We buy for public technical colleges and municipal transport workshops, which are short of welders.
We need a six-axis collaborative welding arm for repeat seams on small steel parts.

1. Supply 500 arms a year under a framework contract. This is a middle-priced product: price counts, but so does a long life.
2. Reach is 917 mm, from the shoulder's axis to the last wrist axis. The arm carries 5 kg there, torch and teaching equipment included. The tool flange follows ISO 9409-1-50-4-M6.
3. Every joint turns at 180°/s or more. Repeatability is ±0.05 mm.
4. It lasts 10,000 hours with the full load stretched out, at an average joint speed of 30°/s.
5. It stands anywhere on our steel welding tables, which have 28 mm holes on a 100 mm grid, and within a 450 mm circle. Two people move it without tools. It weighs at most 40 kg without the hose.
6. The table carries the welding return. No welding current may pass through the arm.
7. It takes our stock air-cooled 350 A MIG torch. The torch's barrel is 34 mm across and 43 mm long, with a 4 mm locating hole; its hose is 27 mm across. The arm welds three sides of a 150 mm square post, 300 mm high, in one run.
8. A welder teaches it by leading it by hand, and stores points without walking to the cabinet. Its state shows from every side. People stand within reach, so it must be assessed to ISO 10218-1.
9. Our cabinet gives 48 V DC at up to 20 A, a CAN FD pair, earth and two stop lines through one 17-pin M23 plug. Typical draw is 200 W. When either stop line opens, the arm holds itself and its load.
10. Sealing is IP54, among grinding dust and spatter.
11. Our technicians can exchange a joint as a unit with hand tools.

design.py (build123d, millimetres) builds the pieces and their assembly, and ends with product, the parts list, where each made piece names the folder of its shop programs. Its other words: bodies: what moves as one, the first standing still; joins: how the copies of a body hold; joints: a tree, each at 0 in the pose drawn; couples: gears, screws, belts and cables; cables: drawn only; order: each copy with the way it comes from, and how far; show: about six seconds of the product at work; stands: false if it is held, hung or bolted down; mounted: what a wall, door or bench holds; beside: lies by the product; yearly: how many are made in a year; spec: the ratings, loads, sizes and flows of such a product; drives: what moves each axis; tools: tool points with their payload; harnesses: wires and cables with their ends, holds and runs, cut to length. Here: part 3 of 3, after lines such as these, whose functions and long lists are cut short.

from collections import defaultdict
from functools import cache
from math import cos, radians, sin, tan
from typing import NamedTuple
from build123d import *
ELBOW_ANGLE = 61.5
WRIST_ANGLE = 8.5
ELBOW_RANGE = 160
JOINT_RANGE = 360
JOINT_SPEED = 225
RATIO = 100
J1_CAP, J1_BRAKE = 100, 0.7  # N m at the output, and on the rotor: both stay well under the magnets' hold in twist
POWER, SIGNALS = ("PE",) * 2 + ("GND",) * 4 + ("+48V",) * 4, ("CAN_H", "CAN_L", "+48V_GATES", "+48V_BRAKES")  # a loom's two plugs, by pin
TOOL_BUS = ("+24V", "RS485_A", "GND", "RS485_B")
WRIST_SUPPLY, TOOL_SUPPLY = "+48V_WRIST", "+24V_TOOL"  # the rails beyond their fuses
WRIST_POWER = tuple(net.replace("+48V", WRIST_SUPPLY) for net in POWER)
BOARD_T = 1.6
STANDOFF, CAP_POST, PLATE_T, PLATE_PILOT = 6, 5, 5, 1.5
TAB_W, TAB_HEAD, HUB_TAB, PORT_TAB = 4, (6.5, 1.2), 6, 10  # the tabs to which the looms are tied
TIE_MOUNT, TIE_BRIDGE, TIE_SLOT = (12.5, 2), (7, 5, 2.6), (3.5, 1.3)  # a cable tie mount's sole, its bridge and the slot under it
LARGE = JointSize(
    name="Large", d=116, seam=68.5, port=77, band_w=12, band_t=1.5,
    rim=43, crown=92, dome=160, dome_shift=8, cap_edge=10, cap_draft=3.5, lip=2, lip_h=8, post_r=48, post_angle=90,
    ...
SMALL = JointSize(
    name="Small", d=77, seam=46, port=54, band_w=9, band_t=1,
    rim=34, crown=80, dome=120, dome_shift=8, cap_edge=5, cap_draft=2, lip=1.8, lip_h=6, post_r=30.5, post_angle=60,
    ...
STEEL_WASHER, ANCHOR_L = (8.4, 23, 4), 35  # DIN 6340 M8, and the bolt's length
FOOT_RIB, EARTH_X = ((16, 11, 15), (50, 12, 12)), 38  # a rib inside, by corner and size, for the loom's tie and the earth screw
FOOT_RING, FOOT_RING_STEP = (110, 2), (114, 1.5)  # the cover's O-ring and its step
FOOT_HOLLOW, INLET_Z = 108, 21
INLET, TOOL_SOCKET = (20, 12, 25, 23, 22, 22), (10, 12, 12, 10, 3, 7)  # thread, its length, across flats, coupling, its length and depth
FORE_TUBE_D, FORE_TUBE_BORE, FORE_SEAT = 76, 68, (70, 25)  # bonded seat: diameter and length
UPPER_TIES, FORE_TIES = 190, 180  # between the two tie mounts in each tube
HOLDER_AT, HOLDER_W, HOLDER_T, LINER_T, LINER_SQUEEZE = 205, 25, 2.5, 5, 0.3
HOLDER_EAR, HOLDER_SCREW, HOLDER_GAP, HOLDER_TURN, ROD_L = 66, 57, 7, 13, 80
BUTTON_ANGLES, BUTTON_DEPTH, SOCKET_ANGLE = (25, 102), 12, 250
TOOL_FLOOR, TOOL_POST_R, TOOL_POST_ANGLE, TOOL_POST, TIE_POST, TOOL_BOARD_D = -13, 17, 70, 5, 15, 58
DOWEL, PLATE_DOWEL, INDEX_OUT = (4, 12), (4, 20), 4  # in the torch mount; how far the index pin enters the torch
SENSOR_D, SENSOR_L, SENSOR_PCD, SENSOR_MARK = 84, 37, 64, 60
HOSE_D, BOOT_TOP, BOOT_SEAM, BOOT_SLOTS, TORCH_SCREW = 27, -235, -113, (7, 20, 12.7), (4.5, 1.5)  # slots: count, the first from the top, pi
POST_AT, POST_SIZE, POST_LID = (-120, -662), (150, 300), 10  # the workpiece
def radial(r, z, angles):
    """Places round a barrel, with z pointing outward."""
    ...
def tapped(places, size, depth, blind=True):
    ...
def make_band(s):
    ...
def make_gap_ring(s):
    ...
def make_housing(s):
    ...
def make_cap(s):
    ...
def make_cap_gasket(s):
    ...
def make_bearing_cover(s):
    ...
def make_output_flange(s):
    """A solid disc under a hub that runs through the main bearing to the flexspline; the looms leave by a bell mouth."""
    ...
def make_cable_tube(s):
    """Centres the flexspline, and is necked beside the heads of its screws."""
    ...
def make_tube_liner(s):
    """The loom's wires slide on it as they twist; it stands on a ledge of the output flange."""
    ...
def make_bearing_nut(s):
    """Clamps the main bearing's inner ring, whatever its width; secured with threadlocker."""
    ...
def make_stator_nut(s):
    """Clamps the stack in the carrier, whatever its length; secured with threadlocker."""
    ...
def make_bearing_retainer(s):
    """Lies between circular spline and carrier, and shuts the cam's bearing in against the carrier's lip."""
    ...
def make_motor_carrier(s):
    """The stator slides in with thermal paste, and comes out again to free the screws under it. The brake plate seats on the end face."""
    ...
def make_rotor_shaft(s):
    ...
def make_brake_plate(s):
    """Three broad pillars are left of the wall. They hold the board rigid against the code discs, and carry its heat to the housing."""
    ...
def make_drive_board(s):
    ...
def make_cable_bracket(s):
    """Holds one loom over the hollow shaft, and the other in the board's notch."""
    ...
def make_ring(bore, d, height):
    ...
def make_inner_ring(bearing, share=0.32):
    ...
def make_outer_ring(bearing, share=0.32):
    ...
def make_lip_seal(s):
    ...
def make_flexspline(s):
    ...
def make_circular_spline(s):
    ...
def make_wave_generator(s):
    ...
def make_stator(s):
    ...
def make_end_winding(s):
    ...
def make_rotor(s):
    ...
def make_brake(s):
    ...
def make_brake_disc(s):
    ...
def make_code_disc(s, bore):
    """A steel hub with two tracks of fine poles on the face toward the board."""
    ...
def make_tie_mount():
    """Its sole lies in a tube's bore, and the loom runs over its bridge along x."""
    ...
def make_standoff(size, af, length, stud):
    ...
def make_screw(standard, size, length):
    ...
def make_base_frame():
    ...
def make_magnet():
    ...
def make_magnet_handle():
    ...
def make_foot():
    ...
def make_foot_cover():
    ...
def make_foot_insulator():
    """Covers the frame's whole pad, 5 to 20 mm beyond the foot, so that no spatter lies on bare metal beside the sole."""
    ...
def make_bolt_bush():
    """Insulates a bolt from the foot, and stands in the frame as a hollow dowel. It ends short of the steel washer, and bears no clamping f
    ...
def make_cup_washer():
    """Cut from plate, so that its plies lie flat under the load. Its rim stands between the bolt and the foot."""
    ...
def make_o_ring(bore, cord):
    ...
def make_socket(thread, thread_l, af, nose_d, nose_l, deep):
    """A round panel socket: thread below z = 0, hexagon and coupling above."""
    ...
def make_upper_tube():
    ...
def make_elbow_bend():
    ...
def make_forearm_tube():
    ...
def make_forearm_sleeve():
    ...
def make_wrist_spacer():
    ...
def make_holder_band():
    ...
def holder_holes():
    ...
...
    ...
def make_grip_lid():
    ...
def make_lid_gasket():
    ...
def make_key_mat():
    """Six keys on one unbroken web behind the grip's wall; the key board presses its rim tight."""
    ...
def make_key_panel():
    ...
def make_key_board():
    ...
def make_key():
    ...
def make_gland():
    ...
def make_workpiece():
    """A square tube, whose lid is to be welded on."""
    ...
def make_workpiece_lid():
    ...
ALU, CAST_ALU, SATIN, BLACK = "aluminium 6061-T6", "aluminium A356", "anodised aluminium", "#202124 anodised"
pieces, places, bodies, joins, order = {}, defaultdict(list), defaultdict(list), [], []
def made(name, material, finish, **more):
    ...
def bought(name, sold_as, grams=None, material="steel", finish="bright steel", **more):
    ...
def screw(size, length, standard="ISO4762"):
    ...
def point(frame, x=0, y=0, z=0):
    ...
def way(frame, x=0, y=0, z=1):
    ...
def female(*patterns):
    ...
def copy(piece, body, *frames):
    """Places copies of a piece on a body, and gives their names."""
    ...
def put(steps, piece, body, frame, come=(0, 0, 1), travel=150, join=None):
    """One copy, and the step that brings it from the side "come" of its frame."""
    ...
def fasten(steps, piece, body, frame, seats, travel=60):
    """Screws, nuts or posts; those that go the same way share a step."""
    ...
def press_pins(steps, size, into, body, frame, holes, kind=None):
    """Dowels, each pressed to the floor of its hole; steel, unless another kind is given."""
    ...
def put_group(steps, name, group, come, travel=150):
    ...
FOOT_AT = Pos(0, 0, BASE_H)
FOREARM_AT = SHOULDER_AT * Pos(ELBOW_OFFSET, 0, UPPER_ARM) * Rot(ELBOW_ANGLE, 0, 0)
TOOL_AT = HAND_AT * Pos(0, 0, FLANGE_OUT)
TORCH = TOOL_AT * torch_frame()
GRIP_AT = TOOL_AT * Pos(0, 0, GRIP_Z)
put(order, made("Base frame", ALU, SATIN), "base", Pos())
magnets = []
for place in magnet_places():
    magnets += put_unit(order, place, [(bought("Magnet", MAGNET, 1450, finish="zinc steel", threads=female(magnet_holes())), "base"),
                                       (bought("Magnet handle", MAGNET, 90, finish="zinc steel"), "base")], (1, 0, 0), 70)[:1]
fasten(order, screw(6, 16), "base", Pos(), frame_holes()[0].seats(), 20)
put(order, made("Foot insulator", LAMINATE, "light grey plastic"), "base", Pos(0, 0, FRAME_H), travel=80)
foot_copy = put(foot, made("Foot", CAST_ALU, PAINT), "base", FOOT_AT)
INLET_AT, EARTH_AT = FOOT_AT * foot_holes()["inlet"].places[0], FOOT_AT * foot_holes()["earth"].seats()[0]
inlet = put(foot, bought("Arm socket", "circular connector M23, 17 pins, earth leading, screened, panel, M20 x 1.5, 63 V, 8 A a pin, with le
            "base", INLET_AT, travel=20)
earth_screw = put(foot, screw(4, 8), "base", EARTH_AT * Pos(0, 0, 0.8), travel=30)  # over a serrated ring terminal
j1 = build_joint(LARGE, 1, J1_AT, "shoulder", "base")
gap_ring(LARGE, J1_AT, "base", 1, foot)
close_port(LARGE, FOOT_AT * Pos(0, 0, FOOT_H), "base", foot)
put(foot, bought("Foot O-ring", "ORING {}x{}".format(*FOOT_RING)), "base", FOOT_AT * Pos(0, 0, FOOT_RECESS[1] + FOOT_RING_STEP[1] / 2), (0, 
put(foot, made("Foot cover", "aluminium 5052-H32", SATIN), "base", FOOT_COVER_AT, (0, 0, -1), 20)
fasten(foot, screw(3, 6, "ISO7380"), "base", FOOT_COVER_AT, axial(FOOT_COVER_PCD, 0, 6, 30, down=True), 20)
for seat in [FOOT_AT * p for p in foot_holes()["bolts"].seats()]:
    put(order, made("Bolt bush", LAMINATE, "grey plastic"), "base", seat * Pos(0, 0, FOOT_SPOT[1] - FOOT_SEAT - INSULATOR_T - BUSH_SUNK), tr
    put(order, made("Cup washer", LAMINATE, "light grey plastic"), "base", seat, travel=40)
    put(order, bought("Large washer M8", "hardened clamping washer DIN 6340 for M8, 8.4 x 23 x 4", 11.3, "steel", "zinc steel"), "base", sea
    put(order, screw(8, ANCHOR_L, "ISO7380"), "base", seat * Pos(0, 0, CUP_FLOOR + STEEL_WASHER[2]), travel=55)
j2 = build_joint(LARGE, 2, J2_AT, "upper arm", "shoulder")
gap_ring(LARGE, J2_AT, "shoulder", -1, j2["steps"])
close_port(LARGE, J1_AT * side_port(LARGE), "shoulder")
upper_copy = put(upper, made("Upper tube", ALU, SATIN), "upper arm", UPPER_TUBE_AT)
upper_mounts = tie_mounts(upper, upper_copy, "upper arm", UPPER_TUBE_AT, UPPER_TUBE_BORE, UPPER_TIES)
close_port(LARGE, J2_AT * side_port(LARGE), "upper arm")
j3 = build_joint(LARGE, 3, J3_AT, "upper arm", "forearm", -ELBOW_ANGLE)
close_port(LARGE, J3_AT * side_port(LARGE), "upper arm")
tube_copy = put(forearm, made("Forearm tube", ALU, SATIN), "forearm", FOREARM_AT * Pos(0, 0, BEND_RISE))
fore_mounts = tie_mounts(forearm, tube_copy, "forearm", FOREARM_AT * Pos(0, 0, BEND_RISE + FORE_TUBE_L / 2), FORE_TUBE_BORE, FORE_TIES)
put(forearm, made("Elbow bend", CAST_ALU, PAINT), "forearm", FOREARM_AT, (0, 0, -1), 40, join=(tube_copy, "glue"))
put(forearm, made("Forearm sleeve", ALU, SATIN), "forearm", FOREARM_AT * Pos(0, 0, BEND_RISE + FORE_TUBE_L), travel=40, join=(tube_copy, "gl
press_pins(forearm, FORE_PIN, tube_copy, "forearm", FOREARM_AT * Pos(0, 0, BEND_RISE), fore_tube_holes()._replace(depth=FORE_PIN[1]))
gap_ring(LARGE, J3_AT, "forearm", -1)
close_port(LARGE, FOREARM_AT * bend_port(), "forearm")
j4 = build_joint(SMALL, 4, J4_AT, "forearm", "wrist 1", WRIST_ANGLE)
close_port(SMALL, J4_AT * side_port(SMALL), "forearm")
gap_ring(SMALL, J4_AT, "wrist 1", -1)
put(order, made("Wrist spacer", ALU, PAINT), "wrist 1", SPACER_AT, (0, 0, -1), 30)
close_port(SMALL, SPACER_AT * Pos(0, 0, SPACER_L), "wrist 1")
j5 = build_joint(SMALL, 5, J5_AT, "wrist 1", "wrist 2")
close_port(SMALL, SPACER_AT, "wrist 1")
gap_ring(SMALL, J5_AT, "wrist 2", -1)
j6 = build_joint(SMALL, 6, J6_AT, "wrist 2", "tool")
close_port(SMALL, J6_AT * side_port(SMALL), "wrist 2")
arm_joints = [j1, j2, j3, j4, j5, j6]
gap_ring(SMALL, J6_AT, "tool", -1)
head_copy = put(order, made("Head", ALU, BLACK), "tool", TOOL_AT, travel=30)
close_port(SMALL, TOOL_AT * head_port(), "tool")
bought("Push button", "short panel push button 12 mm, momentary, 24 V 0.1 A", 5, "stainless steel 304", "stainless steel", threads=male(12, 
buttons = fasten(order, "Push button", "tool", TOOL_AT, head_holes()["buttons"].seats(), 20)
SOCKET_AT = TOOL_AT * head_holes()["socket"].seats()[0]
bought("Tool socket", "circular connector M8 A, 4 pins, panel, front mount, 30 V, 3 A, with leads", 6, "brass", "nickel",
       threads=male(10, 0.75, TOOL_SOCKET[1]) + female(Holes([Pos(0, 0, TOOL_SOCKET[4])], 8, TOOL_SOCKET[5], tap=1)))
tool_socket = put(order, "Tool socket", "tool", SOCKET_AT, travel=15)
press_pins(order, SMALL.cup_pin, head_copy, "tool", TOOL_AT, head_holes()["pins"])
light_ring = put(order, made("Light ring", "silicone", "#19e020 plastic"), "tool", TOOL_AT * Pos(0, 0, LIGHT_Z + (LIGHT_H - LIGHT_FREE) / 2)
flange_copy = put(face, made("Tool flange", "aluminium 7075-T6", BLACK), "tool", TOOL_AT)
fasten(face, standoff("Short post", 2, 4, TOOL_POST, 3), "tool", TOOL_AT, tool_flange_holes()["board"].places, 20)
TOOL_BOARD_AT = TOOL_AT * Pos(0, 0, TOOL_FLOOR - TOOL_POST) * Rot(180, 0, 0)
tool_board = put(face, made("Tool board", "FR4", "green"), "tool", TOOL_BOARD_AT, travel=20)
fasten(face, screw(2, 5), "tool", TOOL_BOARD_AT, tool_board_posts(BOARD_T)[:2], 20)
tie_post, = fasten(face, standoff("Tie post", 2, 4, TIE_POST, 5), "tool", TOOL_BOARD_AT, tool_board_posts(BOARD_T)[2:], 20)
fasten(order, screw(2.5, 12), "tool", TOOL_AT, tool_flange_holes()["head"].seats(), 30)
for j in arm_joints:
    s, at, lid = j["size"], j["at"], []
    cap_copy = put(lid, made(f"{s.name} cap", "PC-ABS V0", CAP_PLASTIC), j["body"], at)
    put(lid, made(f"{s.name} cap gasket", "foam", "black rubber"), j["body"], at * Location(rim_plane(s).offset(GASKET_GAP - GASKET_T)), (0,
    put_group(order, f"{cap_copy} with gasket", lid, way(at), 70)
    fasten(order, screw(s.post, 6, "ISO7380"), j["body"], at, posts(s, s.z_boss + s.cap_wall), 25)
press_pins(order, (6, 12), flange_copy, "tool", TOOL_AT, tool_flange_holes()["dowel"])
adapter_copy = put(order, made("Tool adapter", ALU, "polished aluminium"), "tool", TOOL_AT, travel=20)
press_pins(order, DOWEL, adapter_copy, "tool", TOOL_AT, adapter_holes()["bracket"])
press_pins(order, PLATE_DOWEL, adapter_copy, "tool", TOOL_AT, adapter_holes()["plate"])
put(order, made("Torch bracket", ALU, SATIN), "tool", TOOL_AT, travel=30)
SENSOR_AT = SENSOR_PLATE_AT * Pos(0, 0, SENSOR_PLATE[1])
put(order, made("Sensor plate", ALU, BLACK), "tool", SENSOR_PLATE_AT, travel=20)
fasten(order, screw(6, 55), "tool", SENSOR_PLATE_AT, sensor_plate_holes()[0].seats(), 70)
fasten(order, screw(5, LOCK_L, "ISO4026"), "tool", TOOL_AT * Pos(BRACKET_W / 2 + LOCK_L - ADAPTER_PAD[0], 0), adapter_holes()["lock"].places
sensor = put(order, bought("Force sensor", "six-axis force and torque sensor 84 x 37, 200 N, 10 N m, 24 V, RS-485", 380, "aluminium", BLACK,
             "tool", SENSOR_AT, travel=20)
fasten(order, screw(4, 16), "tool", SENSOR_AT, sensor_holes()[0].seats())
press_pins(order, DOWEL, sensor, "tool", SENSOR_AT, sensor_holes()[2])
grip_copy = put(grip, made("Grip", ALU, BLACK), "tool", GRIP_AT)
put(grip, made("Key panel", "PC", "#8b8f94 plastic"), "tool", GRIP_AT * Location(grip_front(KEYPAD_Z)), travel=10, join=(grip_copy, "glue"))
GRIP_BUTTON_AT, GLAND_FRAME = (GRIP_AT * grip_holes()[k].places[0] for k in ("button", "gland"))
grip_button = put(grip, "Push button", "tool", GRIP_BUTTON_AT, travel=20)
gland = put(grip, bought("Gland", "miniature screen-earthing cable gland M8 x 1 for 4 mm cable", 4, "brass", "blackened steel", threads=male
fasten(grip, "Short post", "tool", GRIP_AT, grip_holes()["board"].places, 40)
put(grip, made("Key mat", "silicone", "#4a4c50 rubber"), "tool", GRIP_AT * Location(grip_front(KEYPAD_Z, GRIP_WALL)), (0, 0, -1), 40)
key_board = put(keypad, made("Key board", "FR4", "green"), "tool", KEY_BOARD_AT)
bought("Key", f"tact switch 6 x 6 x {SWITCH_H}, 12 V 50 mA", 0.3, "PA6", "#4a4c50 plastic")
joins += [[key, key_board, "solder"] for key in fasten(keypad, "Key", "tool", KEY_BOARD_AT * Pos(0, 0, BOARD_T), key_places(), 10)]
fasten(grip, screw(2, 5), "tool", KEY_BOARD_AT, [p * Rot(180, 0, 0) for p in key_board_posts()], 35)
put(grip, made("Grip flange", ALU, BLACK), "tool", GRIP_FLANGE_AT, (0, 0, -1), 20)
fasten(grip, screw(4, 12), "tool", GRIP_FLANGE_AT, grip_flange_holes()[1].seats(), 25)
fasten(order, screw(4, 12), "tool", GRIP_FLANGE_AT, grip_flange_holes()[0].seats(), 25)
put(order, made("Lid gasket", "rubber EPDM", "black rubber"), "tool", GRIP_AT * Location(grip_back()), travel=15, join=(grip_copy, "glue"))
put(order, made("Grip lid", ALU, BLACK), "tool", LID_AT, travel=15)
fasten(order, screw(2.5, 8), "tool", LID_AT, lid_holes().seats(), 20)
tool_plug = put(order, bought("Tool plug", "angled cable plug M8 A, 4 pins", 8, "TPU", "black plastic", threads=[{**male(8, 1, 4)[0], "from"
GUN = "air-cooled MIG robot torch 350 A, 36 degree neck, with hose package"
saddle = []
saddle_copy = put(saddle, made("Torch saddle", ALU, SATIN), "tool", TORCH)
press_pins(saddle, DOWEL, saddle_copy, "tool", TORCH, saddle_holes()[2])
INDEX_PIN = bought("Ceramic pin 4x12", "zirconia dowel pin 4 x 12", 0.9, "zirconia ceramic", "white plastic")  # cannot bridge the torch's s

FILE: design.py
press_pins(saddle, DOWEL, saddle_copy, "tool", TORCH, saddle_holes()[3], INDEX_PIN)
put_group(order, "saddle", saddle, way(TORCH, 0, 1, 0), 20)
fasten(order, screw(6, 25), "tool", TOOL_AT, bracket_holes()[1].seats(), 28)
torch = [copy(bought(name, GUN, grams, material, finish), "tool", frame)[0] for name, grams, material, finish, frame in (
    ("Torch body", 520, "brass in an insulating sheath", "black plastic", TORCH),
    ("Torch nut", 120, "brass", "brass", TORCH),
    ("Torch sleeve", 85, "rubber", "black rubber", TORCH),
    ("Torch neck", 260, "copper in an insulating sheath", "black plastic", TORCH),
    ("Nozzle seat", 40, "brass", "brass", TORCH * nozzle_frame()),
    ("Gas nozzle", 90, "copper", "blackened steel", TORCH * nozzle_frame()),
    ("Contact tip", 18, "copper", "copper", TORCH * nozzle_frame()))]
torch += copy(bought("Torch screw", GUN, 0.2), "tool", *[TORCH * p for p in torch_screws()])
order.append({"put": torch, "from": way(TORCH, 0, 1, 0), "travel": 40})
put(order, made("Torch clamp", ALU, SATIN), "tool", TORCH, (0, 1, 0), 30, join=(torch[0], "clamp"))
fasten(order, screw(5, 20), "tool", TORCH, clamp_holes().seats(), 30)

# Hose holder
HOLDER = FOREARM_AT * Pos(0, 0, HOLDER_AT) * Rot(0, 0, HOLDER_TURN)
ROD_AT = HOLDER * Pos(0, FORE_TUBE_D / 2 + LINER_T + HOLDER_T, 0) * Rot(-90, 0, 0)
for side in (HOLDER, HOLDER * Rot(0, 0, 180)):
    put(order, bought("Holder liner", "EPDM lining profile for a 25 x 2.5 pipe clamp", 30, "rubber EPDM", "#17407f rubber"), "forearm", side, (0, 1, 0), 45, join=(tube_copy, "clamp"))
rod_band = []
band_copy = put(rod_band, made("Holder band", "stainless steel 304", "stainless steel"), "forearm", HOLDER)
put(rod_band, bought("Weld nut", "stainless weld nut M8", 5, "stainless steel 304", "stainless steel", threads=female(tapped([Pos(0, 0, 8)], 8, 8))), "forearm", ROD_AT,
    travel=15, join=(band_copy, "weld"))
put_group(order, "rod band", rod_band, way(HOLDER, 0, 1, 0), 50)
put(order, "Holder band", "forearm", HOLDER * Rot(0, 0, 180), (0, 1, 0), 50)
fasten(order, screw(6, 30), "forearm", HOLDER, holder_holes().seats(), 30)
fasten(order, bought("Lock nut M6", "ISO7040 M6", finish="zinc steel"), "forearm", HOLDER * Rot(0, 0, 180), holder_holes().seats(), 20)
put(order, bought("Hose rod", f"ROD M8x{ROD_L}"), "forearm", ROD_AT * Pos(0, 0, ROD_L), travel=15)  # class 10.9, locked against the band

# Workpiece
post = put(order, bought("Workpiece", "square steel tube 150 x 150 x 8, 300 long", 10600, finish="#b4b4b4 paint", prop=True), "base", Pos(*POST_AT), (0, -1, 0), 20)
post_lid = put(order, bought("Workpiece lid", "steel plate 142 x 142 x 10", 1580, finish="grey steel", prop=True), "base", Pos(*POST_AT, POST_SIZE[1]), (0, -1, 0), 160, join=(post, "rests"))

# ================================================================ Axes and drives
# The ranges are the controller's; on this base the table stops J2, and with the torch on, the hose stops the others sooner
LINKS = ["base", "shoulder", "upper arm", "forearm", "wrist 1", "wrist 2", "tool"]
# Stretched out level with 5 kg in all, J2 bears about 124 N m: 1.8 of the motor's 2.4 N m, and 17.7 A.
# At 30 degrees a second on average, its gear lasts 14,000 hours under that load.
axes, couples, drives = [], [], []
for n, j in enumerate(arm_joints, 1):
    s, at, name = j["size"], j["at"], f"J{n}"
    axis = [1, 0, 0] if n in (2, 3, 4) else way(at)
    drawn, limit = {3: ELBOW_ANGLE, 4: WRIST_ANGLE}.get(n, 0), ELBOW_RANGE if n == 3 else JOINT_RANGE
    axes.append({"name": name, "type": "hinge", "on": LINKS[n - 1], "moves": LINKS[n], "at": point(at, z=s.z_roller + s.roller[2] / 2), "axis": axis, "range": [-limit - drawn, limit - drawn]})
    axes.append({"name": f"{name} rotor", "type": "hinge", "on": j["body"], "moves": f"{name} rotor", "at": point(at, z=s.z_ball + s.ball[2] / 2), "axis": axis})
    # J1 and J2 carry their housings round a standing output, which turns the sense about
    couples.append({"follows": f"{name} rotor", "drive": name, "ratio": RATIO if j["body"] == LINKS[n] else -RATIO, "between": [j["cam"], j["cup"]], "unit": True})
    cap = J1_CAP if n == 1 else s.peak
    drives.append({"joint": name, "by": [j["stator"], j["rotor"]], "rated": min(s.rated, cap), "peak": cap, "speed": JOINT_SPEED, "brake": True})

# ================================================================ Wiring
# Rails, all from the cabinet through the foot's socket, and on from drive board to drive board:
#   +48V, 20 A behind a slow 20 A fuse; as far as the elbow, each pole has four AWG20 wires on 6 A contacts. The cabinet's braking chopper stays on it at all times.
#     A large joint takes 17.5 A of it at rated torque and full speed; the controller plans moves of several joints within the rail's 960 W.
#     The wrist hangs on a slow 10 A fuse of the elbow's board, socket J7; each pole has four AWG24 wires on 3 A contacts.
#     Its three joints at rated torque and full speed take 9.3 A, and the head 0.6 A. Each board makes 5 V, 0.2 A from the rail, and 3.3 V from that.
#     The tool board, behind a 1 A fuse, makes 24 V for the tool socket, fused at 0.75 A.
#   +48V_GATES, 0.1 A, and +48V_BRAKES, 0.65 A, each behind a 1 A fuse and its own contact of the safety relay, on AWG26 and 1 A plugs.
# Stop: the safety relay opens both these lines, which the motors cannot feed. Either alone takes the torque off and applies all six brakes, without firmware:
#   the first feeds the 12 V of the gate drivers and of the brake switches; the second feeds the brake coils and holds off the PWM timers' break input.
# Earth: one of the socket's three earth pins goes to a screw in the foot. The other two run on as two cores of every loom, as far as the tool board,
#   and each board bonds its link to them by plated fixing holes. GND is insulated from every housing and meets earth in the cabinet only,
#   so no load current crosses a bearing, and a chafed wire blows its fuse.
#   The foot is insulated from the table and the torch from its clamp, so no welding current finds a way through the arm.
# Twist: in the joints' lined bores the wires lie loose, single and fine-stranded, and fill under a third of them. A whole turn falls on 148 mm of the axis,
#   2430 degrees a metre where AWG20 bears 2550; in the wrist on 117 mm, 3080 where AWG24 bears 3440.
# Motors: a bridge of six 100 V transistors on the joint's own board, socket J3. At full speed, 3750 rpm, a winding makes 39 V of the rail's 48.
#   Large: 20 A at rated torque and 28.6 A at peak, on 30 A contacts. Small: 3.4 A and 7.7 A, on 15 A contacts.
# Brakes: a switch with its diode on the same board, socket J4; 0.1 A to lift, half of it to hold. Driven backwards through the gear, J2's and J3's slip at 286 N m, over their gear's peak of 204; the wrist's at 71, about their gear's peak; J1's at 100, about half the magnets' hold in twist.
# Encoders: two nonius heads on the board read the discs on the rotor and on the output's tube, absolute to 19 bits (18 in the wrist).
#   Each board keeps its joint's turn in FRAM, and without power the brake keeps the joint there.
# Head: both buttons and the light ring on the tool board. Grip: keys, button and force sensor on the key board, through the grip's lead.
COLOURS = {"+48V": "red", WRIST_SUPPLY: "red", "+48V_GATES": "orange", "+48V_BRAKES": "violet", "+24V": "brown", "GND": "blue", "CAN_H": "yellow", "CAN_L": "green",
           "RS485_A": "white", "RS485_B": "black", "U": "brown", "V": "black", "PE": "green-yellow"}
harnesses = []


def polar(frame, r, angle, z):
    return point(frame * Rot(0, 0, angle), r, 0, z)


def plug(board, ref, **words):
    return {"board": board, "ref": ref, **words}


def leads(unit, frame, **words):
    """The wires with which a bought unit comes; they leave along the frame's z."""
    return {"on": unit, "by": "lead", "at": point(frame), "out": way(frame), "row": way(frame, 0, 1, 0), **words}


def wire_list(first, last, wires, taken=0):
    """wires: (net, size, amps) by pin; at the last end they follow the pins that are taken."""
    return [[net, f"{first}.{k}", f"{last}.{k + taken}", f"{size} {COLOURS.get(net.split('>')[-1], 'grey')}", amps] for k, (net, size, amps) in enumerate(wires, 1)]


def harness(name, after, run, wires, **words):
    """A harness without branches or holds. run: its two ends, and between them its length and points."""
    first, *between, last = run
    harnesses.append({"name": name, "after": after, "ends": {"a": first, "b": last}, "runs": [{"via": ["a", *between, "b"], **words}], "wires": wire_list("a", "b", wires)})


def tie(piece, frame, x, y, z, along=(0, 0, 1)):
    return {"tie": piece, "at": point(frame, x, y, z), "along": way(frame, *along)}


class LoomEnd(NamedTuple):
    """Where a loom is tied, and parts into a power tail and a signal tail."""

    plugs: list
    tails: list  # from each plug to the tie: length and points
    tie: dict
    onward: list  # points from the tie on
    nets: tuple = POWER


def sockets(board, power, signals, threaded):
    """The end of a wrist loom that is threaded has its signal plug on; the power wires go with their crimped contacts, which are then pushed into the housing."""
    return [plug(board, power, keyed=SAME_PINS, fitted_in_place=threaded), plug(board, signals, keyed=SAME_PINS)]


def bore_side(j, ref="J1", nets=POWER):
    """Tied over the hollow shaft, and on down its axis."""
    s, at = j["size"], j["at"]
    tails = [[loop, polar(at, s.encoder_d / 3, angle, s.z_bracket + 12)] for loop, angle in zip(s.hub_loops, (235 if ref == "J1" else 290, 310))]
    return LoomEnd(sockets(j["board"], ref, "J5", s is SMALL), tails, tie(j["bracket"], at, 0, 0, s.z_bracket + HUB_TAB - 1), [point(at, z=z) for z in (s.z_board, s.z_tube - 4)], nets)


def port_side(j, threaded=False):
    """Tied in the board's notch, and on past the motor to the port."""
    s, at = j["size"], j["at"]
    return LoomEnd(sockets(j["board"], "J2", "J6", threaded), [[loop] for loop in s.port_loops], tie(j["bracket"], at, s.port_tab + s.loom / 2, 0, s.z_bracket - PORT_TAB + 2),
                   [point(at, (s.carrier_d + s.loom) / 2 + out, 0, z) for out, z in ((0.8, s.z_plate), (4, 12))])


def loom(name, after, near, trunk, far, wire, amps, signals=4):
    """Power, earth and signals in one bundle. trunk: the stretches from tie to tie, each (length and points, words), with a hold between each two."""
    stretches, mounts = trunk[::2], {f"mount {k}": hold for k, hold in enumerate(trunk[1::2], 1)}
    stops, ends, runs = ["tie a", *mounts, "tie b"], {}, []
    for side, end in (("a", near), ("b", far)):
        for kind, end_plug, tail, words in zip(("power", "signal"), end.plugs, end.tails, (LOOSE, TWISTED)):
            ends[f"{kind} {side}"] = end_plug
            runs.append({"via": [f"{kind} {side}", *tail, f"tie {side}"], **words})
    for start, ((length, *points), words), stop in zip(stops, stretches, stops[1:]):
        runs.append({"via": [start, length, *near.onward * (start == "tie a"), *points, *far.onward[::-1] * (stop == "tie b"), stop], **words})
    power = [(a if a == b else f"{a}>{b}", wire, 0 if a == "PE" else amps / POWER.count("GND")) for a, b in zip(near.nets, far.nets)]
    lines = [(net, "AWG26 PTFE flex", load) for net, load in zip(SIGNALS[:signals], (0.05, 0.05, 0.1, 0.65))]
    last, taken = ("signal b", 0) if "signal b" in ends else ("power b", len(power))  # the foot's socket takes both
    harnesses.append({"name": f"{name} loom", "after": after, "ends": ends, "holds": {"tie a": near.tie, **mounts, "tie b": far.tie}, "runs": runs,
                      "wires": wire_list("power a", "power b", power) + wire_list("signal a", last, lines, taken)})


def along_tube(s, mounts, apart):
    """The stretch between a tube's two mounts; it is tied there on the bench, while both ends are open."""
    near, far = ({**tie(mount, frame, 0, 0, TIE_MOUNT[1] + TIE_BRIDGE[2] + s.loom / 2, (1, 0, 0)), "after": mount} for mount, frame in mounts)
    return near, ([apart + 1], TWISTED), far


SAME_PINS, LOOSE, TWISTED = "both sockets have the same pins", {}, {"cover": "twisted"}
BEHIND_INLET = INLET_AT * Pos(0, 0, -INLET[1]) * Rot(180, 0, 0)
RIB_X, RIB_Y, _ = FOOT_RIB[0]
inlet_side = LoomEnd([leads(inlet, BEHIND_INLET)], [[42]], tie(foot_copy, FOOT_AT, RIB_X + 8, RIB_Y - LARGE.loom / 2, INLET_Z, (1, 0, 0)), [])
TIE_POST_AT = TOOL_BOARD_AT * tool_board_posts(BOARD_T)[2]
head_side = LoomEnd([plug(tool_board, ref) for ref in ("J1", "J5")], [[25], [19]], tie(tie_post, TIE_POST_AT, -2.3 - SMALL.loom / 2, 0, TIE_POST - 2, (0, 1, 0)), [], WRIST_POWER)
loom("Foot", "@J1", bore_side(j1), [([202], LOOSE)], inlet_side, LARGE.power_wire, 20)
harness("Earth lead", earth_screw, [leads(inlet, BEHIND_INLET * Pos(5, 0)), 40, {"on": earth_screw, "by": "ring M4", "at": point(EARTH_AT), "out": [0, -1, 0], "row": way(EARTH_AT)}],
        [("PE", "AWG18 PTFE", 0)])
loom("Shoulder", "@J2", port_side(j1), [([230], LOOSE)], bore_side(j2), LARGE.power_wire, 20)
loom("Upper arm", "@J3", port_side(j2), [([125], TWISTED), *along_tube(LARGE, upper_mounts, UPPER_TIES), ([125], TWISTED)], port_side(j3), LARGE.power_wire, 20)
loom("Forearm", "@J4", bore_side(j3, "J7", WRIST_POWER), [([310, point(FOREARM_AT, -10, 0, 18)], LOOSE), *along_tube(SMALL, fore_mounts, FORE_TIES), ([125], TWISTED)],
     port_side(j4, threaded=True), SMALL.power_wire, 10)
loom("Wrist", "@J5", bore_side(j4), [([205], LOOSE)], port_side(j5), SMALL.power_wire, 6.8)
loom("Hand", "@J6", bore_side(j5), [([185], LOOSE)], port_side(j6), SMALL.power_wire, 3.7)
loom("Head", light_ring, bore_side(j6), [([175], LOOSE)], head_side, SMALL.power_wire, 0.6, signals=2)
for n, j in enumerate(arm_joints, 1):
    s, at = j["size"], j["at"]
    winding = at * Rot(0, 0, s.lead_angle) * Pos(s.stator[1] / 2 - s.stator_rim - 1.5, 0, s.z_plate - 1)
    out, ahead, height = s.motor_socket
    mouth = at * Rot(0, 0, s.motor_angle) * Pos(out, -ahead, s.z_board - height / 2)
    socket = {"on": j["board"], "by": s.motor_plug, "at": point(mouth), "out": way(mouth, 0, -1, 0), "row": way(mouth, 1, 0, 0), "after": j["board"]}  # J3
    coil = at * radial(s.brake[0] / 2, s.z_brake + s.brake[1] - 4, [s.window_angle + 25])[0]
    harness(f"J{n} motor leads", j["stator"], [leads(j["winding"], winding), s.motor_leads, socket], [(net, s.phase_wire, s.phase_amps) for net in "UVW"])
    harness(f"J{n} brake leads", j["board"], [leads(j["brake"], coil), s.brake_leads, plug(j["board"], "J4")], [(net, "AWG26 PTFE", 0.1) for net in (SIGNALS[3], "BRAKE")])

BEHIND_BUTTON = Pos(0, 0, -BUTTON_DEPTH) * Rot(180, 0, 0)
for k, (button, seat, angle) in enumerate(zip(buttons, head_holes()["buttons"].seats(), BUTTON_ANGLES), 1):
    harness(f"Head button {k} leads", light_ring, [leads(button, TOOL_AT * seat * BEHIND_BUTTON), 50, polar(TOOL_AT, 15, angle + 30, -44), plug(tool_board, f"J{k + 2}")],
            [(net, "AWG28 PTFE", 0.01) for net in (f"BUTTON{k}", "GND")])
harness("Tool socket leads", light_ring, [leads(tool_socket, SOCKET_AT * Pos(0, 0, -TOOL_SOCKET[1]) * Rot(180, 0, 0)), 50, polar(TOOL_AT, 16, SOCKET_ANGLE + 30, -44), plug(tool_board, "J2")],
        [(net, "AWG26 PTFE", 0.5) for net in (f"{TOOL_BUS[0]}>{TOOL_SUPPLY}", *TOOL_BUS[1:])], cover="twisted")
harness("Grip button leads", "@keypad", [leads(grip_button, GRIP_BUTTON_AT * BEHIND_BUTTON), 39, point(GRIP_AT, 0, -8, 30), plug(key_board, "J3")],
        [(net, "AWG28 PTFE", 0.01) for net in ("BUTTON", "GND")])
harness("Sensor leads", "@grip", [leads(sensor, SENSOR_AT * Pos(0, -4, SENSOR_L - 12)), 79, point(GRIP_AT, 2, -6, 5), point(GRIP_AT, 7, -9, 31), plug(key_board, "J2")],
        [(net, "AWG28 PTFE", 0.1) for net in TOOL_BUS], cover="twisted")

harnesses.append({
    "name": "Grip lead", "after": "@grip",
    "ends": {"head": {"on": tool_socket, "drawn": tool_plug, "by": "M8 4", "at": point(SOCKET_AT, -18, 0, 15), "out": way(SOCKET_AT, -1, 0, 0), "after": tool_plug},
             "strip": {"by": "strip", "body": "tool", "at": point(GLAND_FRAME, z=-9), "along": way(GLAND_FRAME, z=-1)}, "keys": plug(key_board, "J1", fitted_in_place=True)},
    "holds": {"gland": {"by": gland, "at": point(GLAND_FRAME), "along": way(GLAND_FRAME)}},
    "runs": [["head", 188, *[point(TOOL_AT, *p) for p in ((10, -48, 25), (48, -18, 70), (54, -8, 98))], "gland"],
             ["gland", 9, "strip", 48, point(GRIP_AT, -6, -9, 26), "keys"]],
    "cables": [{"kind": "2x2x0.14 screened twisted pair flex cable", "d": 4, "from": "head", "to": "strip", "cores": [[net, str(k), str(k), COLOURS[net], 0.2] for k, net in enumerate(TOOL_BUS, 1)]}],
    "wires": [[net, f"strip.{k}", f"keys.{k}", f"AWG26 {COLOURS[net]}", 0.2] for k, net in enumerate(TOOL_BUS, 1)]})

HOSE_X = point(TORCH)[0]
HOSE_WAY = [("base", 108, 6), ("base", 155, 184), ("upper arm", 163, 386), ("upper arm", 107, 619), ("forearm", -25, 783), ("forearm", -200, 883),
            ("wrist 1", -375, 947), ("wrist 2", -490, 962), ("tool", -590, 928)]
HOSE_END = point(TORCH, z=BOOT_TOP)
hose_points = [Vector(HOSE_X, y, z) for _, y, z in HOSE_WAY] + [Vector(*HOSE_END)]
hose = [[body, list(hose_points[k]), list((hose_points[k + 1] - hose_points[max(k - 1, 0)]).normalized())] for k, (body, _, _) in enumerate(HOSE_WAY)]
hose.append(["tool", HOSE_END, way(TORCH)])

# ================================================================ At work: a weld round three sides of the lid, up, and aside to park
SEAM = [(-4.1, -15.1, 30.3, -30.5, -1.0, -42.6), (-10.7, 0.8, 9.2, -16.7, -9.5, -23.5), (-11.1, 13.1, -9.2, -5.3, -10.4, -12.6),
        (-6.0, 17.1, -17.9, 2.8, -6.8, -7.5), (3.2, 17.8, -21.1, 7.3, 2.1, -4.2), (10.5, 11.6, -10.8, 1.8, 8.3, 3.1),
        (13.8, 6.2, -1.9, -4.8, 9.3, 11.9), (11.9, -3.4, 11.1, -12.6, 6.5, 25.9), (5.1, -13.6, 25.7, -24.0, -1.9, 46.5)]


def pose(angles, seconds, **words):
    return {"move": {f"J{n}": angle for n, angle in enumerate(angles, 1)}, "seconds": seconds, **words}


show = [pose((-4, -16, 22, -20, 0, -42), 0.6), pose(SEAM[0], 0.3), *[pose(angles, 0.35, steady=True) for angles in SEAM[1:]],
        pose((20, -10, -75, 30, 45, 0), 1), pose((55, -40, 88, -85, 0, 0), 1.3), pose((20, -25, 10, -10, 0, 0), 0.7), pose((0, 0, 0, 0, 0, 0), 0.5)]


def copies(name, piece):
    return [place * piece for place in places[name]]


if __name__ == "__main__":
    assembly = Compound(children=[
        *copies("Large housing", make_housing(LARGE)),  # Large housing
        *copies("Large cap", make_cap(LARGE)),  # Large cap
        *copies("Large cap gasket", make_cap_gasket(LARGE)),  # Large cap gasket
        *copies("Large band", make_band(LARGE)),  # Large band
        *copies("Large gap ring", make_gap_ring(LARGE)),  # Large gap ring
        *copies("Large bearing cover", make_bearing_cover(LARGE)),  # Large bearing cover
        *copies("Large output flange", make_output_flange(LARGE)),  # Large output flange
        *copies("Large cable tube", make_cable_tube(LARGE)),  # Large cable tube
        *copies("Large bearing nut", make_bearing_nut(LARGE)),  # Large bearing nut
        *copies("Large motor carrier", make_motor_carrier(LARGE)),  # Large motor carrier
        *copies("Large tube liner", make_tube_liner(LARGE)),  # Large tube liner
        *copies("Large bearing retainer", make_bearing_retainer(LARGE)),  # Large bearing retainer
        *copies("Large stator nut", make_stator_nut(LARGE)),  # Large stator nut
        *copies("Large rotor shaft", make_rotor_shaft(LARGE)),  # Large rotor shaft
        *copies("Large brake plate", make_brake_plate(LARGE)),  # Large brake plate
        *copies("Large drive board", make_drive_board(LARGE)),  # Large drive board
        *copies("Large cable bracket", make_cable_bracket(LARGE)),  # Large cable bracket
        *copies("Large main bearing outer ring", make_outer_ring(LARGE.roller)),  # Large main bearing outer ring
        *copies("Large main bearing inner ring", make_inner_ring(LARGE.roller)),  # Large main bearing inner ring
        *copies("Large cam bearing outer ring", make_outer_ring(LARGE.ball)),  # Large cam bearing outer ring
        *copies("Large cam bearing inner ring", make_inner_ring(LARGE.ball)),  # Large cam bearing inner ring
        *copies("Large tube bearing outer ring", make_outer_ring(LARGE.inner_ball)),  # Large tube bearing outer ring
        *copies("Large tube bearing inner ring", make_inner_ring(LARGE.inner_ball)),  # Large tube bearing inner ring
        *copies("Large rear bearing outer ring", make_outer_ring(LARGE.rear_ball)),  # Large rear bearing outer ring
        *copies("Large rear bearing inner ring", make_inner_ring(LARGE.rear_ball)),  # Large rear bearing inner ring
        *copies("Large lip seal", make_lip_seal(LARGE)),  # Large lip seal
        *copies("Large flexspline", make_flexspline(LARGE)),  # Large flexspline
        *copies("Large circular spline", make_circular_spline(LARGE)),  # Large circular spline
        *copies("Large wave generator", make_wave_generator(LARGE)),  # Large wave generator
        *copies("Large stator", make_stator(LARGE)),  # Large stator
        *copies("Large end winding", make_end_winding(LARGE)),  # Large end winding
        *copies("Large rotor", make_rotor(LARGE)),  # Large rotor
        *copies("Large brake", make_brake(LARGE)),  # Large brake
        *copies("Large brake disc", make_brake_disc(LARGE)),  # Large brake disc
        *copies("Large J1 brake", make_brake(LARGE)),  # Large J1 brake
        *copies("Large J1 brake disc", make_brake_disc(LARGE)),  # Large J1 brake disc
        *copies("Large motor code disc", make_code_disc(LARGE, LARGE.shaft_end)),  # Large motor code disc
        *copies("Large output code disc", make_code_disc(LARGE, LARGE.tube_end)),  # Large output code disc
        *copies("Large board post", make_standoff(LARGE.post, LARGE.post_af, STANDOFF, 8)),  # Large board post
        *copies("Large cap post", make_standoff(LARGE.post, LARGE.post_af, CAP_POST, 5)),  # Large cap post
        *copies("Small housing", make_housing(SMALL)),  # Small housing
        *copies("Small cap", make_cap(SMALL)),  # Small cap
        *copies("Small cap gasket", make_cap_gasket(SMALL)),  # Small cap gasket
        *copies("Small band", make_band(SMALL)),  # Small band
        *copies("Small gap ring", make_gap_ring(SMALL)),  # Small gap ring
        *copies("Small bearing cover", make_bearing_cover(SMALL)),  # Small bearing cover
        *copies("Small output flange", make_output_flange(SMALL)),  # Small output flange
        *copies("Small cable tube", make_cable_tube(SMALL)),  # Small cable tube
        *copies("Small bearing nut", make_bearing_nut(SMALL)),  # Small bearing nut
        *copies("Small motor carrier", make_motor_carrier(SMALL)),  # Small motor carrier
        *copies("Small tube liner", make_tube_liner(SMALL)),  # Small tube liner
        *copies("Small bearing retainer", make_bearing_retainer(SMALL)),  # Small bearing retainer
        *copies("Small stator nut", make_stator_nut(SMALL)),  # Small stator nut
        *copies("Small rotor shaft", make_rotor_shaft(SMALL)),  # Small rotor shaft
        *copies("Small brake plate", make_brake_plate(SMALL)),  # Small brake plate
        *copies("Small drive board", make_drive_board(SMALL)),  # Small drive board
        *copies("Small cable bracket", make_cable_bracket(SMALL)),  # Small cable bracket
        *copies("Small main bearing outer ring", make_outer_ring(SMALL.roller)),  # Small main bearing outer ring
        *copies("Small main bearing inner ring", make_inner_ring(SMALL.roller)),  # Small main bearing inner ring
        *copies("Small cam bearing outer ring", make_outer_ring(SMALL.ball)),  # Small cam bearing outer ring
        *copies("Small cam bearing inner ring", make_inner_ring(SMALL.ball)),  # Small cam bearing inner ring
        *copies("Small tube bearing outer ring", make_outer_ring(SMALL.inner_ball)),  # Small tube bearing outer ring
        *copies("Small tube bearing inner ring", make_inner_ring(SMALL.inner_ball)),  # Small tube bearing inner ring
        *copies("Small rear bearing outer ring", make_outer_ring(SMALL.rear_ball)),  # Small rear bearing outer ring
        *copies("Small rear bearing inner ring", make_inner_ring(SMALL.rear_ball)),  # Small rear bearing inner ring
        *copies("Small lip seal", make_lip_seal(SMALL)),  # Small lip seal
        *copies("Small flexspline", make_flexspline(SMALL)),  # Small flexspline
        *copies("Small circular spline", make_circular_spline(SMALL)),  # Small circular spline
        *copies("Small wave generator", make_wave_generator(SMALL)),  # Small wave generator
        *copies("Small stator", make_stator(SMALL)),  # Small stator
        *copies("Small end winding", make_end_winding(SMALL)),  # Small end winding
        *copies("Small rotor", make_rotor(SMALL)),  # Small rotor
        *copies("Small brake", make_brake(SMALL)),  # Small brake
        *copies("Small brake disc", make_brake_disc(SMALL)),  # Small brake disc
        *copies("Small motor code disc", make_code_disc(SMALL, SMALL.shaft_end)),  # Small motor code disc
        *copies("Small output code disc", make_code_disc(SMALL, SMALL.tube_end)),  # Small output code disc
        *copies("Small board post", make_standoff(SMALL.post, SMALL.post_af, STANDOFF, 8)),  # Small board post
        *copies("Small cap post", make_standoff(SMALL.post, SMALL.post_af, CAP_POST, 5)),  # Small cap post
        *copies("Base frame", make_base_frame()),  # Base frame
        *copies("Magnet", make_magnet()),  # Magnet
        *copies("Magnet handle", make_magnet_handle()),  # Magnet handle
        *copies("Foot", make_foot()),  # Foot
        *copies("Foot insulator", make_foot_insulator()),  # Foot insulator
        *copies("Bolt bush", make_bolt_bush()),  # Bolt bush
        *copies("Cup washer", make_cup_washer()),  # Cup washer
        *copies("Large washer M8", make_ring(*STEEL_WASHER)),  # Large washer M8
        *copies("Foot cover", make_foot_cover()),  # Foot cover
        *copies("Foot O-ring", make_o_ring(*FOOT_RING)),  # Foot O-ring
        *copies("Upper tube", make_upper_tube()),  # Upper tube
        *copies("Elbow bend", make_elbow_bend()),  # Elbow bend
        *copies("Forearm tube", make_forearm_tube()),  # Forearm tube
        *copies("Forearm sleeve", make_forearm_sleeve()),  # Forearm sleeve
        *copies("Wrist spacer", make_wrist_spacer()),  # Wrist spacer
        *copies("Holder band", make_holder_band()),  # Holder band
        *copies("Holder liner", make_holder_liner()),  # Holder liner
        *copies("Head", make_head()),  # Head
        *copies("Light ring", make_light_ring()),  # Light ring
        *copies("Tool flange", make_tool_flange()),  # Tool flange
        *copies("Tool board", make_tool_board()),  # Tool board
        *copies("Push button", make_push_button()),  # Push button
        *copies("Tool plug", make_tool_plug()),  # Tool plug
        *copies("Tool adapter", make_tool_adapter()),  # Tool adapter
        *copies("Torch bracket", make_torch_bracket()),  # Torch bracket
        *copies("Torch saddle", make_torch_saddle()),  # Torch saddle
        *copies("Torch clamp", make_torch_clamp()),  # Torch clamp
        *copies("Torch body", make_torch_body()),  # Torch body
        *copies("Torch screw", make_torch_screw()),  # Torch screw
        *copies("Torch nut", make_torch_nut()),  # Torch nut
        *copies("Torch sleeve", make_torch_sleeve()),  # Torch sleeve
        *copies("Torch neck", make_torch_neck()),  # Torch neck
        *copies("Nozzle seat", make_nozzle_seat()),  # Nozzle seat
        *copies("Gas nozzle", make_gas_nozzle()),  # Gas nozzle
        *copies("Contact tip", make_contact_tip()),  # Contact tip
        *copies("Sensor plate", make_sensor_plate()),  # Sensor plate
        *copies("Force sensor", make_force_sensor()),  # Force sensor
        *copies("Grip flange", make_grip_flange()),  # Grip flange
        *copies("Grip", make_grip()),  # Grip
        *copies("Grip lid", make_grip_lid()),  # Grip lid
        *copies("Lid gasket", make_lid_gasket()),  # Lid gasket
        *copies("Key mat", make_key_mat()),  # Key mat
        *copies("Key panel", make_key_panel()),  # Key panel
        *copies("Key board", make_key_board()),  # Key board
        *copies("Key", make_key()),  # Key
        *copies("Gland", make_gland()),  # Gland
        *copies("Workpiece", make_workpiece()),  # Workpiece
        *copies("Workpiece lid", make_workpiece_lid()),  # Workpiece lid
        *copies("Arm socket", make_socket(*INLET)),  # Arm socket
        *copies("Tool socket", make_socket(*TOOL_SOCKET)),  # Tool socket
        *copies("Short post", make_standoff(2, 4, TOOL_POST, 3)),  # Short post
        *copies("Tie post", make_standoff(2, 4, TIE_POST, 5)),  # Tie post
        *copies("Tie mount", make_tie_mount()),  # Tie mount
        *copies("Dowel 3x8", make_dowel(3, 8)),  # Dowel 3x8
        *copies("Dowel 4x12", make_dowel(4, 12)),  # Dowel 4x12
        *copies("Ceramic pin 4x12", make_dowel(4, 12)),  # Ceramic pin 4x12
        *copies("Dowel 4x20", make_dowel(4, 20)),  # Dowel 4x20
        *copies("Dowel 5x8", make_dowel(5, 8)),  # Dowel 5x8
        *copies("Dowel 6x12", make_dowel(6, 12)),  # Dowel 6x12
        *copies("Lock nut M6", make_nut(6, 10, 5.2, 1.8)),  # Lock nut M6
        *copies("Weld nut", make_nut(8, 13, 8)),  # Weld nut
        *copies("Hose rod", make_screw("ROD", 8, ROD_L)),  # Hose rod
        *copies("Cap screw M2x5", make_screw("ISO4762", 2, 5)),  # Cap screw M2x5
        *copies("Cap screw M2x10", make_screw("ISO4762", 2, 10)),  # Cap screw M2x10
        *copies("Cap screw M2x16", make_screw("ISO4762", 2, 16)),  # Cap screw M2x16
        *copies("Cap screw M2x25", make_screw("ISO4762", 2, 25)),  # Cap screw M2x25
        *copies("Cap screw M2.5x8", make_screw("ISO4762", 2.5, 8)),  # Cap screw M2.5x8
        *copies("Cap screw M2.5x12", make_screw("ISO4762", 2.5, 12)),  # Cap screw M2.5x12
        *copies("Cap screw M3x8", make_screw("ISO4762", 3, 8)),  # Cap screw M3x8
        *copies("Cap screw M3x12", make_screw("ISO4762", 3, 12)),  # Cap screw M3x12
        *copies("Cap screw M3x16", make_screw("ISO4762", 3, 16)),  # Cap screw M3x16
        *copies("Cap screw M3x20", make_screw("ISO4762", 3, 20)),  # Cap screw M3x20
        *copies("Cap screw M3x30", make_screw("ISO4762", 3, 30)),  # Cap screw M3x30
        *copies("Cap screw M4x8", make_screw("ISO4762", 4, 8)),  # Cap screw M4x8
        *copies("Cap screw M4x12", make_screw("ISO4762", 4, 12)),  # Cap screw M4x12
        *copies("Cap screw M4x16", make_screw("ISO4762", 4, 16)),  # Cap screw M4x16
        *copies("Cap screw M4x25", make_screw("ISO4762", 4, 25)),  # Cap screw M4x25
        *copies("Cap screw M5x12", make_screw("ISO4762", 5, 12)),  # Cap screw M5x12
        *copies("Cap screw M5x20", make_screw("ISO4762", 5, 20)),  # Cap screw M5x20
        *copies("Cap screw M6x16", make_screw("ISO4762", 6, 16)),  # Cap screw M6x16
        *copies("Cap screw M6x25", make_screw("ISO4762", 6, 25)),  # Cap screw M6x25
        *copies("Cap screw M6x30", make_screw("ISO4762", 6, 30)),  # Cap screw M6x30
        *copies("Cap screw M6x55", make_screw("ISO4762", 6, 55)),  # Cap screw M6x55
        *copies("Button screw M2.5x6", make_screw("ISO7380", 2.5, 6)),  # Button screw M2.5x6
        *copies("Button screw M3x6", make_screw("ISO7380", 3, 6)),  # Button screw M3x6
        *copies("Button screw M8x35", make_screw("ISO7380", 8, ANCHOR_L)),  # Button screw M8x35
        *copies("Sunk screw M3x10", make_screw("ISO10642", 3, 10)),  # Sunk screw M3x10
        *copies("Sunk screw M4x16", make_screw("ISO10642", 4, 16)),  # Sunk screw M4x16
        *copies("Set screw M2x4", make_screw("ISO4026", 2, 4)),  # Set screw M2x4
        *copies("Set screw M5x16", make_screw("ISO4026", 5, 16)),  # Set screw M5x16
    ])

product = {
    "name": "Six-axis collaborative welding arm",
    "yearly": 500,
    "pieces": pieces,
    "bodies": dict(bodies),
    "joins": joins,
    "joints": axes,
    "couples": couples,
    "drives": drives,
    "tools": [{"on": flange_copy, "at": point(TOOL_AT), "payload_kg": 5}],
    "harnesses": harnesses,
    "cables": [{"d": HOSE_D, "finish": "black rubber", "through": hose}],
    "order": order,
    "stands": False,
    "mounted": magnets,
    "beside": [post, post_lid],
    "show": show,
    "spec": {"grams": 33500, "volts": 48, "watts": 200, "ip": 54, "mates": [[flange_copy, "PCD 50"]]},
}
